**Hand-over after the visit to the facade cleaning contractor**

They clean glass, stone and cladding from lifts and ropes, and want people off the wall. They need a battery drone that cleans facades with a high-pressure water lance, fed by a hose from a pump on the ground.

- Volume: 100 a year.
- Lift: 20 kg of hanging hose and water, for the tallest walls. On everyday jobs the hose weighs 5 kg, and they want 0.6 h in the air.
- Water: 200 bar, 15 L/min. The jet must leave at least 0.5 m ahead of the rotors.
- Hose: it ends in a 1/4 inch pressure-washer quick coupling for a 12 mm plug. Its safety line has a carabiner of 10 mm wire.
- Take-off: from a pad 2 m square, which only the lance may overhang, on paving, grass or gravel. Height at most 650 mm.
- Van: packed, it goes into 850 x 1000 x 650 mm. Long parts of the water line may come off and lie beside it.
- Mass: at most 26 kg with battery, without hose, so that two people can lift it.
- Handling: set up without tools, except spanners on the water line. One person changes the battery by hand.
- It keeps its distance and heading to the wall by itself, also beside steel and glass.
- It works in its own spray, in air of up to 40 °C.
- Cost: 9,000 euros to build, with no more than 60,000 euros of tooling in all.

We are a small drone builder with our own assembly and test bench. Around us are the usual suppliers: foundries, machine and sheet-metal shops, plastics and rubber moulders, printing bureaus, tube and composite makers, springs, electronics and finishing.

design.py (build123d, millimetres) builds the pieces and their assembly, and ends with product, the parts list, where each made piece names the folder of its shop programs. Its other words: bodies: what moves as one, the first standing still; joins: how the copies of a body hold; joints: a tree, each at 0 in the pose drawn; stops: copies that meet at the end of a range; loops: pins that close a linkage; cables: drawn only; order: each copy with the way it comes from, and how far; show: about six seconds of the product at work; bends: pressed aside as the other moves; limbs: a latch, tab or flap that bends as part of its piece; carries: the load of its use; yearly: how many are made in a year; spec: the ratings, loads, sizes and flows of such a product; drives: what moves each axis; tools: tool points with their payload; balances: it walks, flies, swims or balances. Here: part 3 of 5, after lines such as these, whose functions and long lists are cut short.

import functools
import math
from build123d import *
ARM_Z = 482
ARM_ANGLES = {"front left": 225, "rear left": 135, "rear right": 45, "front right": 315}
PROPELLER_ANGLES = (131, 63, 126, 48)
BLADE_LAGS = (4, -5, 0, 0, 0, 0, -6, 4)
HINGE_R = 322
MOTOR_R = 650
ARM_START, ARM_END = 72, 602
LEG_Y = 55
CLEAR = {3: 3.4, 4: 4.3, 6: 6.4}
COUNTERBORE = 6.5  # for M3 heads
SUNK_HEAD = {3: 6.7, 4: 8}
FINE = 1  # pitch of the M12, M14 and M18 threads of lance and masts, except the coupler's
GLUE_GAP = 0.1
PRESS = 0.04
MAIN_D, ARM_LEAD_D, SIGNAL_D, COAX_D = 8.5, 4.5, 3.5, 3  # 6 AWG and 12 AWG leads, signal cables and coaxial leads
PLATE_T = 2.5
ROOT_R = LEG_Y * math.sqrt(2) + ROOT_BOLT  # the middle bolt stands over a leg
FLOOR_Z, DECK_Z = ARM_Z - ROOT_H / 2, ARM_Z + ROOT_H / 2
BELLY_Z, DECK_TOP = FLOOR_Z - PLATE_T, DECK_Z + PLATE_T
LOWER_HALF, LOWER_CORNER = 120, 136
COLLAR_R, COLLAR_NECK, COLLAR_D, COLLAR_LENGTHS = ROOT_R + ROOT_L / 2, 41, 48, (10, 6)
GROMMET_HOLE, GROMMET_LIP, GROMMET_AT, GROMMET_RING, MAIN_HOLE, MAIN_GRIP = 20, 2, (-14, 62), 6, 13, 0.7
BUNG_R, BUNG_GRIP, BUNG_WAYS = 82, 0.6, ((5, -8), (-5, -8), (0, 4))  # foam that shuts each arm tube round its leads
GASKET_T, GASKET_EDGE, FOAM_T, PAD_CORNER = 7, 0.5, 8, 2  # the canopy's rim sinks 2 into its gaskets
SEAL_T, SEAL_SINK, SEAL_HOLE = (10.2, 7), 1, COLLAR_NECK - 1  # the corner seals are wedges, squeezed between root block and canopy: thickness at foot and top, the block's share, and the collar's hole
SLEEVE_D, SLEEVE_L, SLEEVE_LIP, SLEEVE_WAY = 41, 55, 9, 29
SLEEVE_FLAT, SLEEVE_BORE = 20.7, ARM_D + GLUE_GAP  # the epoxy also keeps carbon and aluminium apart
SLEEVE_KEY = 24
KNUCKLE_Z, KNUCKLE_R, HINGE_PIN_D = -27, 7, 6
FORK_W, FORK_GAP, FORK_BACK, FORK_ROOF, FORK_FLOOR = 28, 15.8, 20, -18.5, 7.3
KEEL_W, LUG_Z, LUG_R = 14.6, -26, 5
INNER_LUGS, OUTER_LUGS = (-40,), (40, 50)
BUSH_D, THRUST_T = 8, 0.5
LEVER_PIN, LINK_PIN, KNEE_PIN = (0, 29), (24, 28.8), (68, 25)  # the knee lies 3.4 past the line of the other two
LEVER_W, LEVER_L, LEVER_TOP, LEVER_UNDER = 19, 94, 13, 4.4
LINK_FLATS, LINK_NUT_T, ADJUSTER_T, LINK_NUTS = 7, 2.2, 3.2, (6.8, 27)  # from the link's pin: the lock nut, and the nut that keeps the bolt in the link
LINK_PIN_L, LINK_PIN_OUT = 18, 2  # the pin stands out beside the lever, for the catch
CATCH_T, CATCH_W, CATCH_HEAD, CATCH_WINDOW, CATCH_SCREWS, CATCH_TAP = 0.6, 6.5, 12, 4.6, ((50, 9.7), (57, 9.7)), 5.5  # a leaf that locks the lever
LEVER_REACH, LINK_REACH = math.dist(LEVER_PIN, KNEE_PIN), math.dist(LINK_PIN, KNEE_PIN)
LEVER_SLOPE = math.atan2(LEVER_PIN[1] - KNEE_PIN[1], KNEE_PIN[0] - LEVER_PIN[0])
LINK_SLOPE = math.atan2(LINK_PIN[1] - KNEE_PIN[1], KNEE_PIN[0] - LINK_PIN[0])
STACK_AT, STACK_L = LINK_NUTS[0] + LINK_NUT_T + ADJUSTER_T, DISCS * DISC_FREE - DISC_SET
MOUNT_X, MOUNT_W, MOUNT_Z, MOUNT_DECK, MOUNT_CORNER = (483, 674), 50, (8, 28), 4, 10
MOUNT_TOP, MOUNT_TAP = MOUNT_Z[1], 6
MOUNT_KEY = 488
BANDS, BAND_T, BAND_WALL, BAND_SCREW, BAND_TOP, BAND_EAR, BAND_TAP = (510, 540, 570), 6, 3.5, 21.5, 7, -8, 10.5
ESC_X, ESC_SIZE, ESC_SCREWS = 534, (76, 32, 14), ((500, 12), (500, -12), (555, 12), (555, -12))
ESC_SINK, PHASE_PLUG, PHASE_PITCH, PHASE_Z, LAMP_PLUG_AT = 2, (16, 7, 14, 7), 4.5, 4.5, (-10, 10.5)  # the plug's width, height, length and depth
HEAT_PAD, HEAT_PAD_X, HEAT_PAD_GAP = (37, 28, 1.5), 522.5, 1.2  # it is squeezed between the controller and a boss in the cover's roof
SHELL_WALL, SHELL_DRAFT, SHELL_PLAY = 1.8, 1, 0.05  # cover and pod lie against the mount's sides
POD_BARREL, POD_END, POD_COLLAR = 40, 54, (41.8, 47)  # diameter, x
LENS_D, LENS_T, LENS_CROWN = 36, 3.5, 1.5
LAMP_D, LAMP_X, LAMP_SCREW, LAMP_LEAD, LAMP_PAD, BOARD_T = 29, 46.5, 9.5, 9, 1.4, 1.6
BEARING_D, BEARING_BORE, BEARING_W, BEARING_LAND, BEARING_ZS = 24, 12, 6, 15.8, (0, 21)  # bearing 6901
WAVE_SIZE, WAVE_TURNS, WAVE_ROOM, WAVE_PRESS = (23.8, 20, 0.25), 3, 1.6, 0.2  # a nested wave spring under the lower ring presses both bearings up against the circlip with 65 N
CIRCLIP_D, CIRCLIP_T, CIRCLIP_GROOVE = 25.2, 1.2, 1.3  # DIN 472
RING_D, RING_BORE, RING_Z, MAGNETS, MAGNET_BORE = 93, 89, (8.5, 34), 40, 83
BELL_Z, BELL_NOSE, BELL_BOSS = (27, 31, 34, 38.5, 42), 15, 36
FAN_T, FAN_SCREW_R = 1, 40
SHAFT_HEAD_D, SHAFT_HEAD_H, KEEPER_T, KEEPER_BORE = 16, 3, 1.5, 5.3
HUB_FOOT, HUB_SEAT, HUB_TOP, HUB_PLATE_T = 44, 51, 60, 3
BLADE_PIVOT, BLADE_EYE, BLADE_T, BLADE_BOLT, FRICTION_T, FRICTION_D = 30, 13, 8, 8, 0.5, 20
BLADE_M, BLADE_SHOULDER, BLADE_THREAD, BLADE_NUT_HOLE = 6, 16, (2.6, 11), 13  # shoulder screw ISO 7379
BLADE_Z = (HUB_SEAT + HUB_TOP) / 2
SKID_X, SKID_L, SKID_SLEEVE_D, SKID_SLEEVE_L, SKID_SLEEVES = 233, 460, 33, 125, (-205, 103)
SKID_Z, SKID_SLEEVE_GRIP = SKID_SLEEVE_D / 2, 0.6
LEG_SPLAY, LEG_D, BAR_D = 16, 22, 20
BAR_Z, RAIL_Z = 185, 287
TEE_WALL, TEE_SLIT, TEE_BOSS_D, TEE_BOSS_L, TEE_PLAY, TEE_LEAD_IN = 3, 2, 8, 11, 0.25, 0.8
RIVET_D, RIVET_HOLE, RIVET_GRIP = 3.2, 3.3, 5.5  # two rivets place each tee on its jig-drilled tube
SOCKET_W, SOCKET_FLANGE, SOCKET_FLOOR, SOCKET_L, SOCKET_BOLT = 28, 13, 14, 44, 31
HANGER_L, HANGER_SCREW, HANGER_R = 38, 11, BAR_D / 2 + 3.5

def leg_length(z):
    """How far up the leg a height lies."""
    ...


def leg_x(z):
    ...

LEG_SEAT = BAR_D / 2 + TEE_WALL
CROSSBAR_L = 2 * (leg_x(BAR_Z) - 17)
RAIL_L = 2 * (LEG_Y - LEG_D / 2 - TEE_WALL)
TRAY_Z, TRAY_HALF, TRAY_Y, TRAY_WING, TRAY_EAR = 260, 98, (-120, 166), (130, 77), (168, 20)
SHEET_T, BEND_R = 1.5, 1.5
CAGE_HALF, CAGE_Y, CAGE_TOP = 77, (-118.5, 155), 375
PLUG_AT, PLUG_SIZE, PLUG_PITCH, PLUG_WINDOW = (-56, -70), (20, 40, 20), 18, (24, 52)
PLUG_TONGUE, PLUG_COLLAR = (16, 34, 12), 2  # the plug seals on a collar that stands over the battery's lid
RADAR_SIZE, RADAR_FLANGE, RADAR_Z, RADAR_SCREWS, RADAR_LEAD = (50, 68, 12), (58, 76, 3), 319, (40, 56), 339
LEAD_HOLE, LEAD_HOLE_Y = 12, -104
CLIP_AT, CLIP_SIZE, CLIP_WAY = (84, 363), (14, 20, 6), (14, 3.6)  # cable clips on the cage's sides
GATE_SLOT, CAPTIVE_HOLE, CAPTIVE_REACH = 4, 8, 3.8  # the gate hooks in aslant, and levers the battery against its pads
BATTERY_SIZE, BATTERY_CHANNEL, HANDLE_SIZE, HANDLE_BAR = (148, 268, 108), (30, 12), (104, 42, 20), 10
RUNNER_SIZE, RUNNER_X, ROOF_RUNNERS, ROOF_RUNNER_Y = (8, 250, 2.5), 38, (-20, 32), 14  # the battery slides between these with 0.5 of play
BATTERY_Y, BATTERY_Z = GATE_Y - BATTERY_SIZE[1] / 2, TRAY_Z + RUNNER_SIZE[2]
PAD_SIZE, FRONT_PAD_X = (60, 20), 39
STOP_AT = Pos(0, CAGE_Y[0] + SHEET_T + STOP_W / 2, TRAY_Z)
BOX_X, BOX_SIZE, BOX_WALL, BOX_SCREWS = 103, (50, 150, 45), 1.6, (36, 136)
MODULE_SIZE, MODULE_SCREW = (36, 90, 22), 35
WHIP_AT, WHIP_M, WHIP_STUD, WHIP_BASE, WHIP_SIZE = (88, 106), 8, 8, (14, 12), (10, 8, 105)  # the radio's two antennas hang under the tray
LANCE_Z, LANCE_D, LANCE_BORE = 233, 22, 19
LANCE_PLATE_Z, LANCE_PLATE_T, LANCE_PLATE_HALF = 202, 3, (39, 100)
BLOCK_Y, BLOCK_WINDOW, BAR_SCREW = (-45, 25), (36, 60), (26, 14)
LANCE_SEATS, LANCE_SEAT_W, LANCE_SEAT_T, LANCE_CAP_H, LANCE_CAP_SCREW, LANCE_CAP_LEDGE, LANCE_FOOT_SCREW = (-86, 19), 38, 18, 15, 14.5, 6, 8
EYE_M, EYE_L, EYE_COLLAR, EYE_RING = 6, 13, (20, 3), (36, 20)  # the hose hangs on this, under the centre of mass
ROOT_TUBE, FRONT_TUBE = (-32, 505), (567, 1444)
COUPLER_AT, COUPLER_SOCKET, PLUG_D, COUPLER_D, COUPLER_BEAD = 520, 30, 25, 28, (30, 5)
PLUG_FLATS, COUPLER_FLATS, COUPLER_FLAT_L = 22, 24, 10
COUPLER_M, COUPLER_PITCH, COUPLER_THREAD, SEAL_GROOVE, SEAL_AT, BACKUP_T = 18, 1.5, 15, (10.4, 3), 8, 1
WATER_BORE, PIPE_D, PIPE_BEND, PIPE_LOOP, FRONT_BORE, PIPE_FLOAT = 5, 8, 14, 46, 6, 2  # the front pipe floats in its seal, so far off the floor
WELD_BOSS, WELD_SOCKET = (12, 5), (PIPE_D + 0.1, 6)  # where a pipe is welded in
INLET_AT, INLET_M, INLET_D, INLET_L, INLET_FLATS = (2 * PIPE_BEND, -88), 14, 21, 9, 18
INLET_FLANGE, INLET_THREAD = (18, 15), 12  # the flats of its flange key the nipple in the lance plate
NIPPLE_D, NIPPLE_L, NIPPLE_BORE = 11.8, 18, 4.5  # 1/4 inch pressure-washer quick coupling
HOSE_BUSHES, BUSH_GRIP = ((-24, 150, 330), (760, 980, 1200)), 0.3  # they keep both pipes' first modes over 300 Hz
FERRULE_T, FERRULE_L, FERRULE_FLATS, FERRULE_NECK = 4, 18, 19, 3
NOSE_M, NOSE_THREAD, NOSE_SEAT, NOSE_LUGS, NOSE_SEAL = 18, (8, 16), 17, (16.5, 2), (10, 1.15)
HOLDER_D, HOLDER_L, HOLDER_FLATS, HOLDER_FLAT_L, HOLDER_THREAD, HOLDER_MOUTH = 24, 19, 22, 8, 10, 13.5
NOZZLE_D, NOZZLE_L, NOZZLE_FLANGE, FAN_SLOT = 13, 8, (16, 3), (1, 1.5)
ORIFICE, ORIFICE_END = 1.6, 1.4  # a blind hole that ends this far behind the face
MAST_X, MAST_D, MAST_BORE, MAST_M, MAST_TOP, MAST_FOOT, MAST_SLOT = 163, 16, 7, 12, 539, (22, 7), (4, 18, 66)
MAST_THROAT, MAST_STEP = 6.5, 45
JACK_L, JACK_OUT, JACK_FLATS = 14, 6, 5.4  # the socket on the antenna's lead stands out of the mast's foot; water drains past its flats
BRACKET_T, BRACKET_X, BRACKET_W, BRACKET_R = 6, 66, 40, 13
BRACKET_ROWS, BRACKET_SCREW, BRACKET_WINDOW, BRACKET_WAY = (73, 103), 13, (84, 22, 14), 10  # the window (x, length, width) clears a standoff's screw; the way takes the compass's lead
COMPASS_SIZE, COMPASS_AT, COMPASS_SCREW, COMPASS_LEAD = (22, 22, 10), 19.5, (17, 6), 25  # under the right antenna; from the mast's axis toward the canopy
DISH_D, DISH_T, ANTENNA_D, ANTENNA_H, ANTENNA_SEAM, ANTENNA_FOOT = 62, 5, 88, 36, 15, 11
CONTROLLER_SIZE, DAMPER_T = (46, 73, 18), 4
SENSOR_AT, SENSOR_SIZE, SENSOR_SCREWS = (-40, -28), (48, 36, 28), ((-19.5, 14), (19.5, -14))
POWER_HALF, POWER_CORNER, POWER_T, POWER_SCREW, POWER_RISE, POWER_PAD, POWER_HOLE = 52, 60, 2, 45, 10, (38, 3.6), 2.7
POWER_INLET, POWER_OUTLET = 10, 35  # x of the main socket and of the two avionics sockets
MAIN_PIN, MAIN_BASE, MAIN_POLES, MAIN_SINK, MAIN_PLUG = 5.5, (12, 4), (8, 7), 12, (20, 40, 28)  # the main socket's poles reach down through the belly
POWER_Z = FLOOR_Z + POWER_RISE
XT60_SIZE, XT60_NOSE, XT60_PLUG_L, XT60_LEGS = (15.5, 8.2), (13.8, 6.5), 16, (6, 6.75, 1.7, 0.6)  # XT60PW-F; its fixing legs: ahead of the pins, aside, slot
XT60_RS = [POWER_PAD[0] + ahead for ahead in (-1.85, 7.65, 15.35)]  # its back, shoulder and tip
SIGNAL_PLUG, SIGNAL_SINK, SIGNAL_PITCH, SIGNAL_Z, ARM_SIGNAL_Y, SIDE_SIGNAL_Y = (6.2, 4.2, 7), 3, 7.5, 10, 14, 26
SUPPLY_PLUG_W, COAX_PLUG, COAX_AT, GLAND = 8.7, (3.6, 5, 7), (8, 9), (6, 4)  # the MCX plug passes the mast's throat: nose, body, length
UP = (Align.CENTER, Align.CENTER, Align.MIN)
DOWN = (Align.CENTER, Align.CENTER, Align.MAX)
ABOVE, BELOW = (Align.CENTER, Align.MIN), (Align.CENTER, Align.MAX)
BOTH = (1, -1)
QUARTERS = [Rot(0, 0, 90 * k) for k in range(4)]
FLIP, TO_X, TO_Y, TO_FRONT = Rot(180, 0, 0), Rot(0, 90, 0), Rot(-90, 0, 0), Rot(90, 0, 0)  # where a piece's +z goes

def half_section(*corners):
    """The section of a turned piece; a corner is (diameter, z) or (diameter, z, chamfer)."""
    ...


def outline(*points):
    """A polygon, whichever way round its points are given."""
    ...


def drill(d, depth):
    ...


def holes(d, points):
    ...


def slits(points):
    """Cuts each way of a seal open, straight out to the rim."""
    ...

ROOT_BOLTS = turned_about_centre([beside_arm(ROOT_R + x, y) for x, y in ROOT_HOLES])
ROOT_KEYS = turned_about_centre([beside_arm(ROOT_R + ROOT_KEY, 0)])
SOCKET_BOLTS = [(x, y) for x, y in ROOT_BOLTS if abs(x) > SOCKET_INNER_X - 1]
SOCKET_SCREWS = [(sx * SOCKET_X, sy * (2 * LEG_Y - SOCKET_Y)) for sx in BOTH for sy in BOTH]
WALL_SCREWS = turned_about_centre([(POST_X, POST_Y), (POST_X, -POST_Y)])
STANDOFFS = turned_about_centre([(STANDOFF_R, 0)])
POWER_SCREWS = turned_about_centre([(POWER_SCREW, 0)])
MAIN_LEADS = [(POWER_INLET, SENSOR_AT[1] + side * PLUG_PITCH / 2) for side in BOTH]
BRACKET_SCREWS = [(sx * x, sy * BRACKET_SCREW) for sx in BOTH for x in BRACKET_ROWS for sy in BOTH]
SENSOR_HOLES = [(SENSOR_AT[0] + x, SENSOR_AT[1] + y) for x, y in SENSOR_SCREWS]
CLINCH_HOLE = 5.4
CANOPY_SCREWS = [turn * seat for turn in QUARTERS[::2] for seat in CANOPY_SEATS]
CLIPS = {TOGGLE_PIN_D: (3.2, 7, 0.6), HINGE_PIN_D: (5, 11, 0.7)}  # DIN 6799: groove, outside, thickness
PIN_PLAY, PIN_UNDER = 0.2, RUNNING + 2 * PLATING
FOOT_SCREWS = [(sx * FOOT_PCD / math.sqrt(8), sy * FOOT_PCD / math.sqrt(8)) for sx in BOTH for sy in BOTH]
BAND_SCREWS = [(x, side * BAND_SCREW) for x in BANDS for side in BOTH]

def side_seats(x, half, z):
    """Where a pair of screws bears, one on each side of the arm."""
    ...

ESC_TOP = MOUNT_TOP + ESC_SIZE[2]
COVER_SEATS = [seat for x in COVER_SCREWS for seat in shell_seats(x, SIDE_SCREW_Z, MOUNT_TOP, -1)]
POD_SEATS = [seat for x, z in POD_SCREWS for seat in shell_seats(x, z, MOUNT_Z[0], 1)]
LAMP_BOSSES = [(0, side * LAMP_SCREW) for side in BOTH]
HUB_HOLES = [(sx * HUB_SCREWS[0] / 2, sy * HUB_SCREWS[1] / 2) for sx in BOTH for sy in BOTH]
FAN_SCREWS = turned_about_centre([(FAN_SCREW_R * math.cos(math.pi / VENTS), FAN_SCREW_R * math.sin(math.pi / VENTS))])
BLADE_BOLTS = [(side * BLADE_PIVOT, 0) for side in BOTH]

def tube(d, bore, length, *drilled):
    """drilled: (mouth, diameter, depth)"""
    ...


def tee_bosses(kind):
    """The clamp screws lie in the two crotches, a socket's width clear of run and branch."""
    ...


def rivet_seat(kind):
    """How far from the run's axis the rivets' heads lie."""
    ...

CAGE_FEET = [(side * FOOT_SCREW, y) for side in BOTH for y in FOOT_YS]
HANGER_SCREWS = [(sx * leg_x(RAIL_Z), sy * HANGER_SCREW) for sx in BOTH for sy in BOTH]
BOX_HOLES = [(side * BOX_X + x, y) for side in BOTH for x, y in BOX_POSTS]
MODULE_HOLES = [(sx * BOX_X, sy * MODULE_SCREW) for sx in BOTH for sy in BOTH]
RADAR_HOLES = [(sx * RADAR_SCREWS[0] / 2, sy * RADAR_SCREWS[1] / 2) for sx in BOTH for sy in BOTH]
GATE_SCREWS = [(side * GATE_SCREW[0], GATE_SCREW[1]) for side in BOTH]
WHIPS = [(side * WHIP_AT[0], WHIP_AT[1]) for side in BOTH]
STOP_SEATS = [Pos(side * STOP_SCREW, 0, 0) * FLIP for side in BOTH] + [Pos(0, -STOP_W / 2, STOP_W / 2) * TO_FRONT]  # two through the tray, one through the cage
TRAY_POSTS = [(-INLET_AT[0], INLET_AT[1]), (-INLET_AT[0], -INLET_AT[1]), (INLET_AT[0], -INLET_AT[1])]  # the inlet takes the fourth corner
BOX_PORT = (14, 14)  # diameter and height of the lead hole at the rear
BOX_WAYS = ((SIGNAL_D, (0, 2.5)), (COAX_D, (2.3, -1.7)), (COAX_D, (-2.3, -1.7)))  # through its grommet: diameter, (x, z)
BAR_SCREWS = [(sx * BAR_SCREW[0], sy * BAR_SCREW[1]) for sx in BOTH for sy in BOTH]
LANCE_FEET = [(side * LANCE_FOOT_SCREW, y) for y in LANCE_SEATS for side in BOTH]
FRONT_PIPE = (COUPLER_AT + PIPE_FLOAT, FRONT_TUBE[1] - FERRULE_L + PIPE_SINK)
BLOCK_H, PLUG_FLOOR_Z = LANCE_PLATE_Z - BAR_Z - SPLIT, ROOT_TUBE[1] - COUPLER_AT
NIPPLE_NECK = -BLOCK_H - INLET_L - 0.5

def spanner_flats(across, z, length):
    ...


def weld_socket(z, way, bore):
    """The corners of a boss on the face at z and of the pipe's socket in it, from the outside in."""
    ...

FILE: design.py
def make_inlet_nipple():
    """z = 0 is the face that bears on the bar block."""
    (flange_d, flats), tip = INLET_FLANGE, NIPPLE_NECK - NIPPLE_L
    with BuildPart() as nipple:
        revolve(half_section(
            (NIPPLE_BORE, tip), (NIPPLE_D, tip, 1), (NIPPLE_D, tip + 7), (9.5, tip + 7), (9.5, tip + 10), (NIPPLE_D, tip + 10),  # the groove takes the coupling's balls
            (NIPPLE_D, NIPPLE_NECK), (INLET_M, NIPPLE_NECK, 0.7), (INLET_M, 0), (flange_d, 0), (flange_d, LANCE_PLATE_T), *weld_socket(LANCE_PLATE_T, 1, NIPPLE_BORE)), Axis.Z)
        spanner_flats(flats, 0, LANCE_PLATE_T)
    return nipple.part

def make_coupler_plug():
    """z = 0 is the face on which the two halves close, spanner-tight."""
    socket, back = LANCE_D + GLUE_GAP, PLUG_FLOOR_Z - COUPLER_SOCKET
    with BuildPart() as plug:
        revolve(half_section((socket, back, 0.4), (PLUG_D, back, 0.6), (PLUG_D, 0), (COUPLER_M, 0), (COUPLER_M, PLUG_FLOOR_Z), (socket, PLUG_FLOOR_Z)), Axis.Z)
        spanner_flats(PLUG_FLATS, -COUPLER_FLAT_L, COUPLER_FLAT_L)
    return plug.part


def make_coupler_stud():
    """Bonded into the plug's thread, it carries the seal, and the sleeve screws onto it with anti-seize paste."""
    bore, (groove, width) = WELD_SOCKET[0], SEAL_GROOVE
    with BuildPart() as stud:
        revolve(half_section(
            (WATER_BORE, 0), (bore, 0), (bore, SEAL_AT), (groove, SEAL_AT), (groove, SEAL_AT + width), (bore, SEAL_AT + width), (bore, COUPLER_THREAD, 0.6),
            (COUPLER_M, COUPLER_THREAD, 1.1), (COUPLER_M, PLUG_FLOOR_Z, 1.1), *weld_socket(PLUG_FLOOR_Z, -1, WATER_BORE)), Axis.Z)
    return stud.part


def make_coupler_sleeve():
    floor, (bead_d, bead_l) = FRONT_TUBE[0] - COUPLER_AT, COUPLER_BEAD
    socket, core, thread, end = LANCE_D + GLUE_GAP, COUPLER_M - COUPLER_PITCH, COUPLER_THREAD + 2, floor + COUPLER_SOCKET
    with BuildPart() as sleeve:
        revolve(half_section(
            (COUPLER_M, 0), (COUPLER_D, 0, 0.8), (COUPLER_D, end - bead_l - 1), (bead_d, end - bead_l), (bead_d, end, 1), (socket, end, 0.4), (socket, floor),
            (PIPE_D + 0.3, floor), (PIPE_D + 0.3, thread + 3), (core, thread + 3), (core, thread), (COUPLER_M, thread)), Axis.Z)
        spanner_flats(COUPLER_FLATS, 0, COUPLER_FLAT_L)
    return sleeve.part


def make_front_pipe():
    with BuildPart() as pipe:
        length = FRONT_PIPE[1] - FRONT_PIPE[0]
        revolve(half_section((FRONT_BORE, 0), (PIPE_D, 0, 0.5), (PIPE_D, length, 0.5), (FRONT_BORE, length)), Axis.Z)
    return pipe.part


def make_lance_ferrule():
    """It is bonded in with the coupler tight and its lugs level; these key the nozzle, and so the fan."""
    stem, relief, (start, end), (lug_d, lug_h), (seal_d, seal_h) = LANCE_BORE - GLUE_GAP, NOSE_M - 1.5 * FINE, NOSE_THREAD, NOSE_LUGS, NOSE_SEAL
    tip = NOSE_SEAT + lug_h
    with BuildPart() as ferrule:
        revolve(half_section(
            (WATER_BORE, NOSE_SEAT - seal_h), (seal_d, NOSE_SEAT - seal_h), (seal_d, tip), (lug_d, tip), (lug_d, end), (NOSE_M, end - (NOSE_M - lug_d) / 2), (NOSE_M, start), (relief, start),
            (relief, FERRULE_T), (LANCE_D, FERRULE_T, 0.8), (LANCE_D, 0), (stem, 0), (stem, -FERRULE_L, 0.6), *weld_socket(-FERRULE_L, -1, WATER_BORE)), Axis.Z)
        with Locations((0, 0, NOSE_SEAT)):
            Box(NOZZLE_D + 0.1, NOSE_M, lug_h, align=UP, mode=Mode.SUBTRACT)
        with Locations(QUARTERS[1]):
            spanner_flats(FERRULE_FLATS, 0, FERRULE_T)
    return ferrule.part


def make_nozzle_holder():
    """A cap nut; with it off, the nozzle lifts out by hand."""
    shoulder, core = NOSE_SEAT + NOZZLE_FLANGE[1] - FERRULE_T - FERRULE_NECK, NOSE_M - FINE
    with BuildPart() as holder:
        revolve(half_section(
            (NOSE_M, 0), (HOLDER_D, 0, 0.6), (HOLDER_D, HOLDER_L - 6), (HOLDER_D - 3, HOLDER_L - 6), (HOLDER_D - 3, HOLDER_L - 3), (HOLDER_D, HOLDER_L - 3), (HOLDER_D, HOLDER_L, 0.8),
            (HOLDER_MOUTH, HOLDER_L), (HOLDER_MOUTH, shoulder), (core, shoulder), (core, HOLDER_THREAD), (NOSE_M, HOLDER_THREAD)), Axis.Z)
        spanner_flats(HOLDER_FLATS, 0, HOLDER_FLAT_L)
    return holder.part


def make_nozzle():
    """The slot opens the blind hole's point, whose two lips squeeze the jet to a fan: 15 L/min at 200 bar."""
    (flange_d, flange_t), throat, cone = NOZZLE_FLANGE, -NOZZLE_L / 2, 0.3  # a drill's point is 0.3 of its diameter long
    with BuildPart() as nozzle:
        revolve(half_section(
            (WATER_BORE, -NOZZLE_L), (flange_d, -NOZZLE_L, 0.3), (flange_d, flange_t - NOZZLE_L), (NOZZLE_D, flange_t - NOZZLE_L), (NOZZLE_D, 0, 0.3), (0, 0),
            (0, cone * ORIFICE - ORIFICE_END), (ORIFICE, -ORIFICE_END), (ORIFICE, throat + cone * (WATER_BORE - ORIFICE)), (WATER_BORE, throat)), Axis.Z)
        Box(2 * NOZZLE_D, *FAN_SLOT, align=DOWN, mode=Mode.SUBTRACT)
        spanner_flats(NOZZLE_D, -NOZZLE_L, flange_t)
    return nozzle.part


def make_hose_bush():
    with BuildPart() as bush:
        with BuildSketch():
            Circle((LANCE_BORE + BUSH_GRIP) / 2)
            Circle((PIPE_D - BUSH_GRIP) / 2, mode=Mode.SUBTRACT)
            Rectangle(PIPE_D - 2, LANCE_BORE, align=ABOVE, mode=Mode.SUBTRACT)
        extrude(amount=FOAM_T)
    return bush.part


# ---- Antennas

MAST_L, MAST_STUDS = MAST_TOP - BELLY_Z, (BRACKET_T + 8, DISH_T + 9)
COMPASS_SCREWS = [(-COMPASS_SCREW[0], side * COMPASS_SCREW[1]) for side in BOTH]


def make_mast():
    (foot_d, foot_h), (lower, upper) = MAST_FOOT, MAST_STUDS
    relief = MAST_M - 1.5 * FINE
    with BuildPart() as mast:
        revolve(half_section(
            (MAST_THROAT, -lower), (MAST_M, -lower, 0.7), (MAST_M, -2), (relief, -2), (relief, 0), (foot_d, 0), (foot_d, foot_h, 1.5), (MAST_D, foot_h), (MAST_D, MAST_L),
            (relief, MAST_L), (relief, MAST_L + 2), (MAST_M, MAST_L + 2), (MAST_M, MAST_L + upper, 0.7), (MAST_BORE, MAST_L + upper), (MAST_BORE, MAST_STEP),
            (MAST_THROAT, MAST_STEP)), Axis.Z)
        width, length, z = MAST_SLOT
        with BuildSketch(Plane.XZ):
            with Locations((0, z)):
                SlotOverall(length, width, rotation=90)
        extrude(amount=MAST_D, mode=Mode.SUBTRACT)
    return mast.part


def make_mast_bracket():
    """Two rows of screws hold it up against the belly. The mast's first mode is about 80 Hz, over the rotors' 44 to 58 in hover."""
    with BuildPart() as bracket:
        with BuildSketch() as flat:
            outline((BRACKET_X, -BRACKET_W / 2), (LOWER_HALF, -BRACKET_W / 2), (MAST_X, -BRACKET_R), (MAST_X, BRACKET_R), (LOWER_HALF, BRACKET_W / 2), (BRACKET_X, BRACKET_W / 2))
            fillet(flat.vertices().group_by(Axis.X)[0], 3)
            with Locations((MAST_X, 0)):
                Circle(BRACKET_R)
            holes(MAST_M + 0.2, [(MAST_X, 0)])
            holes(CLEAR[4], [(x, y) for x, y in BRACKET_SCREWS if x > 0])
            holes(BRACKET_WAY, [(MAST_X - COMPASS_LEAD, 0)])
            with Locations((BRACKET_WINDOW[0], 0)):
                SlotOverall(*BRACKET_WINDOW[1:], mode=Mode.SUBTRACT)
        extrude(amount=BRACKET_T)
    return bracket.part


def make_antenna_dish():
    with BuildPart() as dish:
        revolve(half_section((MAST_M + 0.2, 0), (DISH_D - 16, 0), (DISH_D, DISH_T - 1.5), (DISH_D, DISH_T), (MAST_M + 0.2, DISH_T)), Axis.Z)
        with Locations(*[(x, y, DISH_T) for x, y in COMPASS_SCREWS]):
            CounterSinkHole(CLEAR[3] / 2, SUNK_HEAD[3] / 2, counter_sink_angle=90)
    return dish.part


# ---- Bought units

def make_antenna():
    rim = ANTENNA_D / 2
    with BuildPart() as antenna:
        with BuildSketch(Plane.XZ):
            with BuildLine():
                Polyline((0, ANTENNA_H), (0, ANTENNA_FOOT), (MAST_M / 2, ANTENNA_FOOT), (MAST_M / 2, 0), (DISH_D / 2, 0), (rim - 2, 10), (rim, 13),
                         (rim, ANTENNA_SEAM - 0.5), (rim - 0.8, ANTENNA_SEAM), (rim, ANTENNA_SEAM + 0.5), (rim, 17))
                Spline((rim, 17), (rim - 7, 26), (rim / 2, ANTENNA_H - 2.5), (0, ANTENNA_H), tangents=((-0.2, 1), (-1, 0)))
            make_face()
        revolve(axis=Axis.Z)
    return antenna.part


def make_antenna_socket():
    """It hangs free through the mast while the antenna is screwed on, and is then bonded into the foot; z = 0 is its mouth."""
    with BuildPart() as socket:
        Cylinder((MAST_THROAT - GLUE_GAP) / 2, JACK_L, align=DOWN)
        spanner_flats(JACK_FLATS, -JACK_L, JACK_L)
        add(coax_plug(PRESS), mode=Mode.SUBTRACT)
    return socket.part


def make_link_antenna():
    (base_d, base_h), (root, tip, length) = WHIP_BASE, WHIP_SIZE
    with BuildPart() as whip:
        revolve(half_section((0, -WHIP_STUD), (WHIP_M, -WHIP_STUD, 0.6), (WHIP_M, 0), (base_d, 0), (base_d, base_h, 1.5), (root, base_h), (tip, length, 2), (0, length)), Axis.Z)
    return whip.part


def keyed(width, height, key):
    """The section of a plug; two cut corners let it in one way round only."""
    with BuildSketch() as section:
        Rectangle(width, height)
        chamfer(section.vertices().group_by(Axis.X)[-1], key)
    return section.sketch


def signal_plug(under, width=SIGNAL_PLUG[0]):
    """z = 0 is the face of the unit that it is plugged into."""
    _, height, length = SIGNAL_PLUG
    with BuildPart() as plug:
        extrude(Pos(0, 0, -SIGNAL_SINK) * keyed(width - under, height - under, 1), length)
    return plug.part


def coax_plug(under):
    nose, body, length = COAX_PLUG
    with BuildPart() as plug:
        revolve(half_section((0, -SIGNAL_SINK), (nose - under, -SIGNAL_SINK), (nose - under, 0), (body, 0), (body, length, 0.8), (0, length)), Axis.Z)
    return plug.part


def phase_plug(under):
    width, height, length, sink = PHASE_PLUG
    with BuildPart() as plug:
        extrude(Pos(0, 0, -sink) * keyed(width - under, height - under, 2), length)
    return plug.part


def make_arm_socket():
    """A right-angle XT60 socket: x runs along the arm, z up from the board."""
    (width, height), (back, shoulder, tip), (ahead, aside, length, thickness) = XT60_SIZE, XT60_RS, XT60_LEGS
    with BuildPart() as socket:
        with Locations((back, 0, 0)):
            Box(shoulder - back, width, height, align=(Align.MIN, Align.CENTER, Align.MIN))
        extrude(XT60_FACE * Pos(0, 0, shoulder) * keyed(*XT60_NOSE, 2), tip - shoulder)
        for side in BOTH:
            with Locations((POWER_PAD[0], side * POWER_PAD[1], 0)):
                Cylinder(POWER_HOLE / 2 - 0.1, POWER_T + 1, align=DOWN)
            with Locations((POWER_PAD[0] + ahead, side * aside, 0)):
                Box(length - 0.5, thickness - 0.2, POWER_T + 1, align=DOWN)
    return socket.part


def make_arm_plug():
    (width, height), (_, shoulder, tip) = XT60_SIZE, XT60_RS
    with BuildPart() as plug:
        extrude(XT60_FACE * Pos(0, 0, shoulder) * keyed(width, height - 0.2, 2.4), XT60_PLUG_L)
        extrude(XT60_FACE * Pos(0, 0, shoulder) * keyed(*[across - PRESS for across in XT60_NOSE], 2), tip - shoulder, mode=Mode.SUBTRACT)
    return plug.part


def main_poles(under):
    """The two contacts differ in size, which keys the plug; z = 0 is the plug's face."""
    with BuildPart() as poles:
        for side, d in zip(BOTH, MAIN_POLES):
            with Locations((0, side * PLUG_PITCH / 2, 0)):
                Cylinder((d - under) / 2, MAIN_SINK, align=DOWN)
    return poles.part


def make_main_socket():
    """It is soldered under the power board; the grommets close on its two insulated stems."""
    (width, height), board = MAIN_BASE, POWER_Z - MAIN_FACE.position.Z
    with BuildPart() as socket:
        with BuildSketch(Plane.XY.offset(board)):
            SlotCenterToCenter(PLUG_PITCH, width, rotation=90)
        extrude(amount=-height)
        with GridLocations(0, PLUG_PITCH, 1, 2):
            Cylinder(MAIN_D / 2, board, align=UP)
            Cylinder(MAIN_PIN / 2 - 0.1, board + POWER_T + 1, align=UP)
        add(main_poles(0))
    return socket.part


def make_main_plug():
    with BuildPart() as plug:
        Box(*MAIN_PLUG, align=DOWN)
        fillet(plug.edges().group_by(Axis.Z)[0], 3)
        add(main_poles(PRESS), mode=Mode.SUBTRACT)
    return plug.part


def cased_unit(size, corner, threads, *sockets, gland=None):
    """An electronic unit that stands on z = 0, with M3 threads in its underside; sockets: (places, plug); gland: where a moulded-in lead leaves."""
    with BuildPart() as unit:
        with BuildSketch():
            RectangleRounded(size[0], size[1], corner)
        extrude(amount=size[2])
        fillet(unit.edges().group_by(Axis.Z)[-1], min(corner / 2, 2))
        for x, y in threads:
            with Locations(Pos(x, y) * FLIP):
                drill(3, UNIT_THREAD)
        for places, plug in sockets:
            add([place * plug for place in places], mode=Mode.SUBTRACT)
        if gland:
            with Locations(gland):
                Cylinder(GLAND[0] / 2, GLAND[1], align=UP)
    return unit.part


UNIT_THREAD = 7
MODULE_THREADS = [(0, side * MODULE_SCREW) for side in BOTH]
SENSOR_THREADS = [(x, -y) for x, y in SENSOR_SCREWS]
XT60_FACE = Pos(0, 0, XT60_SIZE[1] / 2) * Plane.YZ.location
CONTROLLER_SOCKETS = [Pos(sx * CONTROLLER_SIZE[0] / 2, sy * ARM_SIGNAL_Y, SIGNAL_Z) * Rot(0, 0, -90 * sx) * TO_Y for sx, sy in ((-1, -1), (-1, 1), (1, 1), (1, -1))] + [
    Pos((k - 1.5) * SIGNAL_PITCH, CONTROLLER_SIZE[1] / 2, SIGNAL_Z) * TO_Y for k in range(4)] + [
    Pos(side * CONTROLLER_SIZE[0] / 2, SIDE_SIGNAL_Y, SIGNAL_Z) * Rot(0, 0, -90 * side) * TO_Y for side in BOTH]
SUPPLY_SOCKETS = [Pos(side * CONTROLLER_SIZE[0] / 2, 0, SIGNAL_Z) * Rot(0, 0, -90 * side) * TO_Y for side in BOTH]
MODULE_SOCKET = Pos(0, MODULE_SIZE[1] / 2, BOX_PORT[1] + BOX_WAYS[0][1][1]) * TO_Y
COAX_SOCKETS = [Pos(side * COAX_AT[0], MODULE_SIZE[1] / 2, COAX_AT[1]) * TO_Y for side in BOTH]
MAIN_FACE = Pos(POWER_INLET, SENSOR_AT[1], BELLY_Z - GROMMET_LIP)
COMPASS_THREADS = [(x + COMPASS_AT, y) for x, y in COMPASS_SCREWS]
COMPASS_GLAND = Pos(COMPASS_AT - COMPASS_LEAD, 0, COMPASS_SIZE[2])
PHASE_SOCKET, LAMP_SOCKET = (Pos(ESC_SIZE[0] / 2, y, z) * Plane.YZ.location for y, z in ((0, PHASE_Z), LAMP_PLUG_AT))
SENSOR_GLAND = Pos(0, -SENSOR_SIZE[1] / 2, SENSOR_SIZE[2] - 6) * TO_FRONT
RADAR_GLAND = Pos(0, RADAR_LEAD - RADAR_Z, 0) * FLIP


def make_flight_controller():
    return cased_unit(CONTROLLER_SIZE, 4, [], (CONTROLLER_SOCKETS, signal_plug(PRESS)), (SUPPLY_SOCKETS, signal_plug(PRESS, SUPPLY_PLUG_W)))


def make_module():
    return cased_unit(MODULE_SIZE, 3, MODULE_THREADS, ([MODULE_SOCKET], signal_plug(PRESS)), (COAX_SOCKETS, coax_plug(PRESS)))


def make_radar():
    with BuildPart() as radar:
        with BuildSketch():
            RectangleRounded(*RADAR_FLANGE[:2], 5)
            RectangleRounded(*RADAR_SIZE[:2], 3, mode=Mode.SUBTRACT)
        extrude(amount=RADAR_FLANGE[2])
        add(cased_unit(RADAR_SIZE, 3, RADAR_HOLES, gland=RADAR_GLAND))
    return radar.part


def make_esc():
    with BuildPart() as esc:
        add(cased_unit(ESC_SIZE, 3, [], ([PHASE_SOCKET], phase_plug(PRESS)), ([LAMP_SOCKET], signal_plug(PRESS))))
        with Locations(*[(x - ESC_X, y, ESC_SIZE[2]) for x, y in ESC_SCREWS]):
            drill(CLEAR[3], ESC_SIZE[2])
            drill(COUNTERBORE, ESC_SINK)
        with Locations(Pos(ESC_SIZE[0] / 2 - 8, 0, ESC_SIZE[2] + 4) * TO_Y):  # capacitor
            Cylinder(5, ESC_SIZE[1] - 4)
    return esc.part


def make_battery():
    """The handle is at the rear, and keeps it from going in the wrong way round."""
    (width, length, height), (span, reach, depth) = BATTERY_SIZE, HANDLE_SIZE
    with BuildPart() as battery:
        Box(width, length, height, align=UP)
        fillet(battery.edges(), 5)
        with Locations((0, -length / 2, height / 2)):  # the radar's lead lies in this
            Box(BATTERY_CHANNEL[0], 2 * BATTERY_CHANNEL[1], height, mode=Mode.SUBTRACT)
        with BuildSketch(Plane.XY.offset(height / 2)):
            with Locations((0, length / 2)):
                RectangleRounded(span, 2 * reach, 16)
                RectangleRounded(span - 2 * HANDLE_BAR, 2 * (reach - HANDLE_BAR), 6, mode=Mode.SUBTRACT)
        extrude(amount=depth / 2, both=True)
        with Locations((PLUG_AT[0], PLUG_AT[1] - BATTERY_Y, height + PLUG_COLLAR)):
            Box(*PLUG_SIZE[:2], PLUG_COLLAR, align=DOWN)
            add(plug_tongue(PRESS), mode=Mode.SUBTRACT)
    return battery.part


def plug_tongue(under):
    width, length, depth = PLUG_TONGUE
    with BuildPart() as tongue:
        extrude(keyed(width - under, length - under, 4), -depth)
    return tongue.part


def make_battery_plug():
    with BuildPart() as plug:
        Box(*PLUG_SIZE, align=UP)
        fillet(plug.edges().group_by(Axis.Z)[-1], 3)
        add(plug_tongue(0))
    return plug.part


# ---- Standard parts; screws in tapped metal and the mast nuts are set with medium thread lock

def screw(m, length, head_d, head_h, crown, key):
    with BuildPart() as piece:
        revolve(half_section((0, -length), (m, -length, 0.12 * m), (m, 0), (head_d, 0), (head_d, head_h, crown), (0, head_h)), Axis.Z)
        with BuildSketch(Plane.XY.offset(head_h)):
            RegularPolygon(key / 2, 6, major_radius=False)
        extrude(amount=-0.55 * head_h, mode=Mode.SUBTRACT)
    return piece.part


def cap_screw(m, length):
    head_d, key = {3: (5.5, 2.5), 4: (7, 3)}[m]
    return screw(m, length, head_d, m, 0.1 * m, key)


def button_screw(m, length):
    return screw(m, length, 1.9 * m, 0.55 * m, 0.4 * m, {3: 2, 4: 2.5, 5: 3}[m])


def countersunk_screw(m, length):
    with BuildPart() as piece:
        revolve(half_section((0, -length), (m, -length, 0.12 * m), (m, (m - SUNK_HEAD[m]) / 2), (SUNK_HEAD[m], 0), (0, 0)), Axis.Z)
        with BuildSketch():
            RegularPolygon({3: 2, 4: 2.5}[m] / 2, 6, major_radius=False)
        extrude(amount=-0.4 * m, mode=Mode.SUBTRACT)
    return piece.part


def tapping_screw(d, length):
    with BuildPart() as piece:
        revolve(half_section((0, -length), (0.2 * d, -length), (d, 0.8 * d - length), (d, 0), (1.9 * d, 0), (1.9 * d, 0.83 * d, 0.3 * d), (0, 0.83 * d)), Axis.Z)
        with BuildSketch(Plane.XY.offset(0.83 * d)):
            Rectangle(d, 0.2 * d)
            Rectangle(0.2 * d, d)
        extrude(amount=-0.4 * d, mode=Mode.SUBTRACT)
    return piece.part


def nut(m, flats, height, insert=0):
    with BuildPart() as piece:
        with BuildSketch():
            RegularPolygon(flats / 2, 6, major_radius=False)
        extrude(amount=height)
        Cylinder(0.46 * flats, height + insert, align=UP)
        Hole(m / 2)
    return piece.part


def lock_nut(m):
    return nut(m, *{3: (5.5, 2.4, 1.6), 4: (7, 3.2, 1.8), 6: (10, 5.2, 1.8)}[m])


def e_clip(pin_d):
    groove, outside, thickness = CLIPS[pin_d]
    with BuildPart() as clip:
        with BuildSketch():
            Circle(outside / 2)
            Circle(groove / 2, mode=Mode.SUBTRACT)
            Rectangle(0.85 * groove, outside, align=ABOVE, mode=Mode.SUBTRACT)
        extrude(amount=thickness)
    return clip.part


def make_circlip():
    with BuildPart() as clip:
        with BuildSketch():
            Circle(CIRCLIP_D / 2)
            with Locations((0, -0.5)):
                Circle(CIRCLIP_D / 2 - 2.1, mode=Mode.SUBTRACT)
            Rectangle(5.2, CIRCLIP_D, align=BELOW, mode=Mode.SUBTRACT)
        extrude(amount=CIRCLIP_T)
    return clip.part


def make_blade_bolt():
    (neck, tip), top = BLADE_THREAD, BLADE_SHOULDER + 5.5
    with BuildPart() as bolt:
        revolve(half_section((0, -tip), (BLADE_M, -tip, 0.6), (BLADE_M, -neck), (4.6, -neck), (4.6, 0), (BLADE_BOLT, 0, 0.2), (BLADE_BOLT, BLADE_SHOULDER),
                             (13, BLADE_SHOULDER), (13, top, 0.5), (0, top)), Axis.Z)
        with BuildSketch(Plane.XY.offset(top)):
            RegularPolygon(2, 6, major_radius=False)
        extrude(amount=-3.3, mode=Mode.SUBTRACT)
    return bolt.part


def make_thumb_screw():
    with BuildPart() as piece:
        tip = -SHEET_T - CAPTIVE_REACH
        revolve(half_section((0, tip), (4, tip, 0.4), (4, -SHEET_T), (CAPTIVE_HOLE + PRESS, -SHEET_T), (CAPTIVE_HOLE + PRESS, 0), (11, 0), (11, 3), (13, 3, 0.4), (13, 11, 1), (0, 11)), Axis.Z)
    return piece.part


def make_clinch_nut():
    with BuildPart() as piece:
        revolve(half_section((4, -0.9), (CLINCH_HOLE, -0.9), (CLINCH_HOLE, 0), (7.9, 0), (7.9, 2), (4, 2)), Axis.Z)
    return piece.part


def make_rivet():
    """As set."""
    back = -RIVET_GRIP - 0.2
    with BuildPart() as rivet:
        revolve(half_section((0, back - 3.5), (RIVET_D, back - 3.5, 0.6), (4.6, back - 0.8), (RIVET_D, back), (RIVET_D, 0), (6.7, 0), (6.7, 0.45), (4.2, 1.1), (2, 1.3), (2, 0.4), (0, 0.4)), Axis.Z)
    return rivet.part


def make_hose_eye():
    (collar_d, collar_h), (outer, inner) = EYE_COLLAR, EYE_RING
    with BuildPart() as eye:
        revolve(half_section((0, -EYE_L), (EYE_M, -EYE_L, 0.6), (EYE_M, 0), (collar_d, 0), (collar_d, collar_h), (4, 2 * collar_h), (0, 2 * collar_h)), Axis.Z)
        with Locations(Pos(0, 0, outer / 2 + 0.1) * TO_X):
            Torus((outer + inner) / 4, (outer - inner) / 4)
    return eye.part


def make_cable_clip():
    width, length, height = CLIP_SIZE
    with BuildPart() as clip:
        Box(width, length, height, align=UP)
        fillet(clip.edges().group_by(Axis.Z)[-1].filter_by(Axis.X), 2)
        with Locations((0, 0, height / 2)):
            Box(width, *CLIP_WAY, mode=Mode.SUBTRACT)
        with Locations((0, CLIP_WAY[0] / 2 - 1, height / 2)):
            Box(width, 1, height, align=UP, mode=Mode.SUBTRACT)
    return clip.part


def grommet(hole, outside, panel, *ways, barb=None, cut=False):
    """ways: (diameter, place) for each lead; barb: the diameter of a smaller lower lip, which snaps through the hole; cut: a single way is slit too"""
    top, under = panel + GROMMET_LIP, barb or outside
    with BuildPart() as piece:
        revolve(half_section((0, -GROMMET_LIP), (under, -GROMMET_LIP, 0.8), (under, 0), (hole, 0), (hole, panel), (outside, panel), (outside, top, 0.8), (0, top)), Axis.Z)
        for d, at in ways:
            with Locations(at):
                Hole(d / 2)
        slits([at for _, at in ways if cut or any(at)])
    return piece.part


GROMMET_WAYS = [(SIGNAL_D, (GROMMET_RING * math.cos(k * math.pi / 3), GROMMET_RING * math.sin(k * math.pi / 3))) for k in (4, 2, 5, 1, 0, 3)]


def make_backup_ring():
    with BuildPart() as ring_with_cut:
        add(tube(SEAL_GROOVE[0], PIPE_D, BACKUP_T))
        Box(PIPE_D, 0.2, 2 * BACKUP_T, align=(Align.MIN, Align.CENTER, Align.CENTER), mode=Mode.SUBTRACT)
    return ring_with_cut.part


def o_ring(bore, cord=1.5):
    with BuildPart() as seal:
        Torus((bore + cord) / 2, cord / 2)
    return seal.part


# ---- Where the copies stand

ARMS = [Pos(0, 0, ARM_Z) * Rot(0, 0, angle) for angle in ARM_ANGLES.values()]
HINGES = [arm * Pos(HINGE_R, 0, 0) for arm in ARMS]
PODS = [arm * Pos(MOTOR_R, 0, 0) for arm in ARMS]
MOTORS = [pod * Pos(0, 0, MOUNT_TOP) for pod in PODS]
ROTORS = [Pos(motor.position) * Rot(0, 0, angle) for motor, angle in zip(MOTORS, PROPELLER_ANGLES)]
PIVOTS = [rotor * half * Pos(BLADE_PIVOT, 0, BLADE_Z) for rotor in ROTORS for half in QUARTERS[::2]]
BLADES = [pivot * Rot(0, 0, lag) for pivot, lag in zip(PIVOTS, BLADE_LAGS)]
SIDES = QUARTERS[::2]
LEG_FOOT = [Pos(SKID_X, end * LEG_Y, SKID_Z) * Rot(0, -LEG_SPLAY, 0) for end in BOTH]
LEGS = [side * foot for side in SIDES for foot in LEG_FOOT]
BARS = [half * Pos(0, -LEG_Y, BAR_Z) for half in SIDES]
LANCE = Pos(0, 0, LANCE_Z) * TO_FRONT
TEE_PLACES = {
    "foot": [leg * Location(Plane((0, 0, 0), x_dir=(0, 0, 1), z_dir=(0, 1, 0))) for leg in LEGS],
    "bar": [leg * Pos(0, 0, leg_length(BAR_Z)) * Rot(0, 0, 180) for leg in LEGS],
    "rail": [leg * Pos(0, 0, leg_length(RAIL_Z)) * Rot(0, 0, -90 * end) for leg, end in zip(LEGS, BOTH * 2)]}
TEE_SEATS, TEE_RIVETS = [], []
for kind, places in TEE_PLACES.items():
    for at in places:
        across = (at * Pos(0, 1, 0)).position - at.position
        outward = Vector(0, at.position.Y, 0) if kind == "bar" else Vector(at.position.X, 0, 0)
        TEE_SEATS += [at * Pos(x, 0, z) * (TO_Y if across.dot(outward) > 0 else TO_FRONT) * Pos(0, 0, TEE_BOSS_L / 2) for x, z in tee_bosses(kind)]
        TEE_RIVETS += [at * seat for seat in side_seats(0, rivet_seat(kind), 0)]


def on(frames, *places):
    return [frame * place for frame in frames for place in places]


def level(points, z, turn=Pos()):
    return [Pos(x, y, z) * turn for x, y in points]


def far_side(seats, grip):
    """Where the nuts or clips sit, on the other side of what screws or pins pass through."""
    return on(seats, Pos(0, 0, -grip) * FLIP)


def across_hinge(at, half):
    return Pos(at[0], -half, at[1]) * TO_FRONT


HINGE_PINS = on(HINGES, across_hinge((0, KNUCKLE_Z), FORK_W / 2))
LEVERS = on(HINGES, Pos(LEVER_PIN[0], 0, LEVER_PIN[1]) * Rot(0, math.degrees(LEVER_SLOPE), 0))
CATCHES = on(LEVERS, Pos(0, -LEVER_W / 2, 0) * TO_FRONT)
LINKS = on(HINGES, Pos(LINK_PIN[0], 0, LINK_PIN[1]) * Rot(0, math.degrees(LINK_SLOPE), 0) * TO_X)  # z runs from the link's pin to the knee
LEVER_PINS = on(HINGES, across_hinge(LEVER_PIN, LEVER_W / 2), across_hinge(KNEE_PIN, LEVER_W / 2))
SOCKETS = on(LEGS, Pos(0, 0, leg_length(BELLY_Z)))
LEG_BOLTS = [socket * Pos(0, end * (SOCKET_W - 1) / 2, -SOCKET_BOLT) * Rot(-90 * end, 0, 0) for socket, end in zip(SOCKETS, BOTH * 2)]
MASTS = [Pos(side * MAST_X, 0, BELLY_Z) for side in BOTH]
LAMPS = on(PODS, Pos(LAMP_X, 0, 0) * TO_X)
LANCE_SEAT_PLACES = [Pos(0, y, LANCE_Z) for y in LANCE_SEATS]
TRAY_UNDER = TRAY_Z - PLATE_T
INLET = Pos(*INLET_AT, LANCE_PLATE_Z)
ROOF_UNDER = CAGE_TOP - SHEET_T
ESCS = on(ARMS, Pos(ESC_X, 0, MOUNT_TOP))
BOXES = [Pos(side * BOX_X, 0, TRAY_Z) for side in BOTH]
NOSE = LANCE * Pos(0, 0, FRONT_TUBE[1])
HOSE_EYE = Pos(0, 0, LANCE_PLATE_Z) * FLIP

PLACES = {
    "Lower plate": [Pos(0, 0, BELLY_Z)],
    "Upper plate": [Pos(0, 0, DECK_Z)],

    "Avionics deck": [Pos(0, 0, DECK_TOP)],
    "Root block": [arm * Pos(ROOT_R, 0, 0) * turn for arm, turn in zip(ARMS, (Pos(), FLIP) * 2)],
    "Root collar": on(ARMS, Pos(COLLAR_R, 0, 0) * TO_X),
    "Root bolt": level(ROOT_BOLTS, DECK_TOP),
    "Root key": level(ROOT_KEYS, DECK_TOP),
    "Corner seal": on(ARMS, Pos(COLLAR_R - SEAL_SINK, 0, 0) * TO_X),
    "Root nut": level([p for p in ROOT_BOLTS if p not in SOCKET_BOLTS], BELLY_Z, FLIP),
    "Standoff": level(STANDOFFS, FLOOR_Z),
    "Standoff screw": level(STANDOFFS, BELLY_Z, FLIP) + level(STANDOFFS, DECK_TOP + SHEET_T),
    "Side wall": QUARTERS,
    "Wall screw": level(WALL_SCREWS, BELLY_Z, FLIP) + level(WALL_SCREWS, DECK_TOP),
    "Grommet": level([GROMMET_AT], BELLY_Z),
    "Main grommet": level(MAIN_LEADS, BELLY_Z),
    "Canopy": [Pos()],
    "Canopy gasket": on(QUARTERS, Pos(0, 0, FLOOR_Z)),
    "Canopy screw": on(CANOPY_SCREWS, Pos(0, 0, SHELL_PLAY)),
    "Power board": [Pos(0, 0, POWER_Z)],
    "Board standoff": level(POWER_SCREWS, FLOOR_Z),
    "Board screw": level(POWER_SCREWS, BELLY_Z, FLIP) + level(POWER_SCREWS, POWER_Z + POWER_T),
    "Main socket": [MAIN_FACE],
    "Main plug": [MAIN_FACE],
    "Arm socket": on(ARMS, Pos(0, 0, POWER_Z + POWER_T - ARM_Z)),
    "Arm plug": on(ARMS, Pos(0, 0, POWER_Z + POWER_T - ARM_Z)),
    "Controller damper": [Pos(0, 0, DECK_TOP + SHEET_T)],
    "Flight controller": [Pos(0, 0, DECK_TOP + SHEET_T + DAMPER_T)],
    "Current sensor": level([SENSOR_AT], BELLY_Z, FLIP),
    "Sensor screw": level(SENSOR_HOLES, FLOOR_Z),
    "Mast bracket": on(SIDES, Pos(0, 0, BELLY_Z - BRACKET_T)),
    "Bracket screw": level(BRACKET_SCREWS, FLOOR_Z),
    "Bracket nut": level(BRACKET_SCREWS, BELLY_Z - BRACKET_T, FLIP),
    "Mast": MASTS,
    "Mast nut": far_side(MASTS, BRACKET_T),
    "Antenna dish": on(MASTS, Pos(0, 0, MAST_L)),
    "Antenna": on(MASTS, Pos(0, 0, MAST_L + DISH_T)),
    "Antenna socket": far_side(MASTS, MAST_STUDS[0] + JACK_OUT),
    "Compass": on(MASTS[:1], Pos(-COMPASS_AT, 0, MAST_L) * FLIP),
    "Bracket grommet": on(MASTS[:1], Pos(-COMPASS_LEAD, 0, -BRACKET_T)),
    "Compass screw": on(MASTS[:1], *level(COMPASS_SCREWS, MAST_L + DISH_T)),

    "Inner tube": on(ARMS, Pos(ARM_START, 0, 0) * TO_X),
    "Arm bung": on(ARMS, Pos(BUNG_R, 0, 0) * Plane.YZ.location),
    "Outer tube": on(HINGES, Pos(SLEEVE_LIP, 0, 0) * TO_X),
    "Inner sleeve": HINGES,
    "Outer sleeve": HINGES,
    "Sleeve screw": on(HINGES, *[across_hinge((x, LUG_Z), KEEL_W / 2) for x in INNER_LUGS + OUTER_LUGS]),
    "Sleeve key": on(HINGES, *[Pos(side * SLEEVE_KEY, 0, -SLEEVE_FLAT) * FLIP for side in (-1, 1)]),
    "Hinge bush": on(HINGES, across_hinge((0, KNUCKLE_Z), -KEEL_W / 2)),
    "Thrust washer": on(HINGES, across_hinge((0, KNUCKLE_Z), FORK_GAP / 2 - THRUST_T), across_hinge((0, KNUCKLE_Z), -FORK_GAP / 2)),
    "Hinge pin": HINGE_PINS,
    "Hinge clip": far_side(HINGE_PINS, FORK_W + PIN_PLAY),
    "Lever": LEVERS,
    "Lever catch": CATCHES,
    "Catch screw": on(CATCHES, *level(CATCH_SCREWS, CATCH_T)),
    "Lever pin": LEVER_PINS,
    "Lever clip": far_side(LEVER_PINS, LEVER_W + PIN_PLAY),
    "Link": on(LINKS, Pos(0, 0, LINK_REACH) * TO_X.inverse()),
    "Link eye": on(LINKS, FLIP),
    "Link adjuster": on(LINKS, Pos(0, 0, STACK_AT - ADJUSTER_T)),
    "Link nut": on(LINKS, *[Pos(0, 0, z) for z in LINK_NUTS]),
    "Link spring": on(LINKS, Pos(0, 0, STACK_AT)),
    "Link pin": on(HINGES, across_hinge(LINK_PIN, LEVER_W / 2 + LINK_PIN_OUT - LINK_PIN_L)),

    "Motor mount": ARMS,
    "Mount key": on(ARMS, Pos(MOUNT_KEY, 0, MOUNT_TOP)),
    "Pod band": on(ARMS, *[Pos(x, 0, 0) for x in BANDS]),
    "Band screw": on(ARMS, *level(BAND_SCREWS, MOUNT_TOP)),
    "Speed controller": ESCS,
    "Phase plug": on(ESCS, PHASE_SOCKET),
    "Lamp plug": on(ESCS, LAMP_SOCKET),
    "Controller screw": on(ARMS, *level(ESC_SCREWS, ESC_TOP - ESC_SINK)),
    "Thermal pad": on(ARMS, Pos(HEAT_PAD_X, 0, ESC_TOP)),
    "ESC cover": ARMS,
    "Cover screw": on(ARMS, *COVER_SEATS),
    "Pod": PODS,
    "Pod screw": on(PODS, *POD_SEATS),
    "Lamp board": LAMPS,
    "Lamp screw": on(LAMPS, *level(LAMP_BOSSES, BOARD_T)),
    "Lens": on(PODS, Pos(POD_END - LENS_T, 0, 0) * TO_X),

    "Motor base": MOTORS,
    "Motor screw": on(MOTORS, *level(FOOT_SCREWS, -MOUNT_DECK, FLIP)),
    "Stator": MOTORS,
    "Bearing outer ring": on(MOTORS, *[Pos(0, 0, z) for z in BEARING_ZS]),
    "Bearing inner ring": on(MOTORS, *[Pos(0, 0, z) for z in BEARING_ZS]),
    "Wave spring": on(MOTORS, Pos(0, 0, -WAVE_ROOM)),
    "Shaft spacer": on(MOTORS, Pos(0, 0, BEARING_W)),
    "Circlip": on(MOTORS, Pos(0, 0, BEARING_ZS[1] + BEARING_W)),
    "Bell": ROTORS,
    "Flux ring": on(ROTORS, Pos(0, 0, RING_Z[0])),
    "Magnet ring": ROTORS,
    "Motor shaft": ROTORS,
    "Shaft keeper": on(ROTORS, Pos(0, 0, -KEEPER_T)),
    "Shaft screw": far_side(ROTORS, KEEPER_T),
    "Fan cover": on(ROTORS, Pos(0, 0, BELL_Z[3])),
    "Fan screw": on(ROTORS, *level(FAN_SCREWS, BELL_Z[3] + FAN_T)),
    "Hub": ROTORS,
    "Hub plate": on(ROTORS, Pos(0, 0, HUB_TOP)),
    "Hub screw": on(ROTORS, *level(HUB_HOLES, HUB_TOP + HUB_PLATE_T)),
    "Blade bolt": on(ROTORS, *level(BLADE_BOLTS, HUB_TOP + HUB_PLATE_T - BLADE_SHOULDER)),
    "Blade nut": on(ROTORS, *level(BLADE_BOLTS, HUB_FOOT, FLIP)),
    "Friction washer": on(BLADES, Pos(0, 0, -BLADE_T / 2 - FRICTION_T), Pos(0, 0, BLADE_T / 2)),
    "Left blade": BLADES[0:2] + BLADES[4:6],
    "Right blade": BLADES[2:4] + BLADES[6:8],
    "Blade tang": BLADES,

    "Skid": on(SIDES, Pos(SKID_X, -SKID_L / 2, SKID_Z) * Rot(0, -LEG_SPLAY, 0) * TO_Y),
    "Skid sleeve": [Pos(side * SKID_X, y, SKID_Z) * TO_Y for side in BOTH for y in SKID_SLEEVES],
    "Skid plug": on(SIDES, *[Pos(SKID_X, end * SKID_L / 2, SKID_Z) * Rot(-90 * end, 0, 0) for end in BOTH]),
    "Leg": on(LEGS, Pos(0, 0, LEG_SEAT)),
    "Foot tee": TEE_PLACES["foot"],
    "Bar tee": TEE_PLACES["bar"],
    "Rail tee": TEE_PLACES["rail"],
    "Tee screw": TEE_SEATS,
    "Tee nut": far_side(TEE_SEATS, TEE_BOSS_L),
    "Tee rivet": TEE_RIVETS,
    "Crossbar": on(BARS, Pos(-CROSSBAR_L / 2, 0, 0) * TO_X),
    "Side rail": on(SIDES, Pos(leg_x(RAIL_Z), -RAIL_L / 2, RAIL_Z) * TO_Y),
    "Tray hanger": on(SIDES, Pos(leg_x(RAIL_Z), 0, RAIL_Z)),
    "Hanger screw": level(HANGER_SCREWS, TRAY_UNDER, FLIP),
    "Hanger nut": level(HANGER_SCREWS, RAIL_Z + HANGER_R),
    "Leg socket": SOCKETS,
    "Leg bolt": LEG_BOLTS,
    "Leg nut": far_side(LEG_BOLTS, SOCKET_W - 1),
    "Socket screw": level(SOCKET_SCREWS, FLOOR_Z),

    "Tray": [Pos(0, 0, TRAY_UNDER)],
    "Tray post": level(TRAY_POSTS, LANCE_PLATE_Z + LANCE_PLATE_T),
    "Post screw": level(TRAY_POSTS, LANCE_PLATE_Z, FLIP),
    "Tray screw": level(TRAY_POSTS, TRAY_Z),
    "Cage": [Pos()],
    "Cage screw": level(CAGE_FEET, TRAY_Z + SHEET_T),
    "Cage nut": level(CAGE_FEET, TRAY_UNDER, FLIP),
    "Cage grommet": [Pos(0, LEAD_HOLE_Y, ROOF_UNDER)],
    "Cable clip": [Pos(side * CAGE_HALF, *CLIP_AT) * Rot(0, 90 * side, 0) for side in BOTH],
    "Gate": [Pos()],
    "Gate nut": level(GATE_SCREWS, ROOF_UNDER, FLIP),
    "Gate screw": level(GATE_SCREWS, CAGE_TOP + SHEET_T),
    "Battery pad": [Pos(side * FRONT_PAD_X, CAGE_Y[0] + SHEET_T, RADAR_Z) * TO_Y * Rot(0, 0, 90) for side in BOTH],
    "Battery stop": [STOP_AT],
    "Stop screw": [STOP_AT * seat * Pos(0, 0, sheet) for seat, sheet in zip(STOP_SEATS, (PLATE_T, PLATE_T, SHEET_T))],
    "Battery runner": level([(side * RUNNER_X, BATTERY_Y) for side in BOTH], TRAY_Z) + level([(x, ROOF_RUNNER_Y) for x in ROOF_RUNNERS], ROOF_UNDER, FLIP),
    "Battery": [Pos(0, BATTERY_Y, BATTERY_Z)],
    "Battery plug": level([PLUG_AT], BATTERY_Z + BATTERY_SIZE[2] + PLUG_COLLAR),
    "Radar": [Pos(0, CAGE_Y[0], RADAR_Z) * TO_FRONT],
    "Radar screw": [Pos(x, CAGE_Y[0] + SHEET_T, RADAR_Z + z) * TO_Y for x, z in RADAR_HOLES],
    "Side box": BOXES,
    "Box gasket": BOXES,
    "Box screw": level(BOX_HOLES, TRAY_UNDER, FLIP),
    "Box grommet": on(BOXES, Pos(0, BOX_SIZE[1] / 2 - BOX_WALL, BOX_PORT[1]) * TO_Y),
    "Radio": BOXES[:1],
    "RTK receiver": BOXES[1:],
    "Module screw": level(MODULE_HOLES, TRAY_UNDER, FLIP),
    "Link antenna": level(WHIPS, TRAY_UNDER, FLIP),
    "Link antenna nut": level(WHIPS, TRAY_Z),

    "Lance plate": [Pos(0, 0, LANCE_PLATE_Z)],
    "Hose eye": [HOSE_EYE],
    "Eye nut": far_side([HOSE_EYE], LANCE_PLATE_T),
    "Bar block": BARS,
    "Bar cap": on(BARS, *[Pos(side * BAR_SCREW[0], 0, 0) for side in BOTH]),
    "Bar screw": on(BARS, *level(BAR_SCREWS, LANCE_PLATE_Z + LANCE_PLATE_T - BAR_Z)),
    "Lance seat": LANCE_SEAT_PLACES,
    "Lance seat screw": level(LANCE_FEET, LANCE_PLATE_Z, FLIP),
    "Lance cap": LANCE_SEAT_PLACES,
    "Lance cap screw": on(LANCE_SEAT_PLACES, *[Pos(side * LANCE_CAP_SCREW, 0, LANCE_CAP_LEDGE) for side in BOTH]),
    "Root tube": [LANCE * Pos(0, 0, ROOT_TUBE[0])],
    "Feed pipe": [Pos()],
    "Inlet union": [INLET * Pos(0, 0, -BLOCK_H - INLET_L)],
    "Inlet nipple": [INLET],
    "Coupler plug": [LANCE * Pos(0, 0, COUPLER_AT)],
    "Coupler stud": [LANCE * Pos(0, 0, COUPLER_AT)],
    "Coupler seal": [LANCE * Pos(0, 0, COUPLER_AT + SEAL_AT + (SEAL_GROOVE[1] - BACKUP_T) / 2)],
    "Back-up ring": [LANCE * Pos(0, 0, COUPLER_AT + SEAL_AT + SEAL_GROOVE[1] - BACKUP_T)],
    "Coupler sleeve": [LANCE * Pos(0, 0, COUPLER_AT)],
    "Front tube": [LANCE * Pos(0, 0, FRONT_TUBE[0])],
    "Front pipe": [LANCE * Pos(0, 0, FRONT_PIPE[0])],
    "Hose bush": [LANCE * Pos(0, 0, at) for some in HOSE_BUSHES for at in some],
    "Lance ferrule": [NOSE],
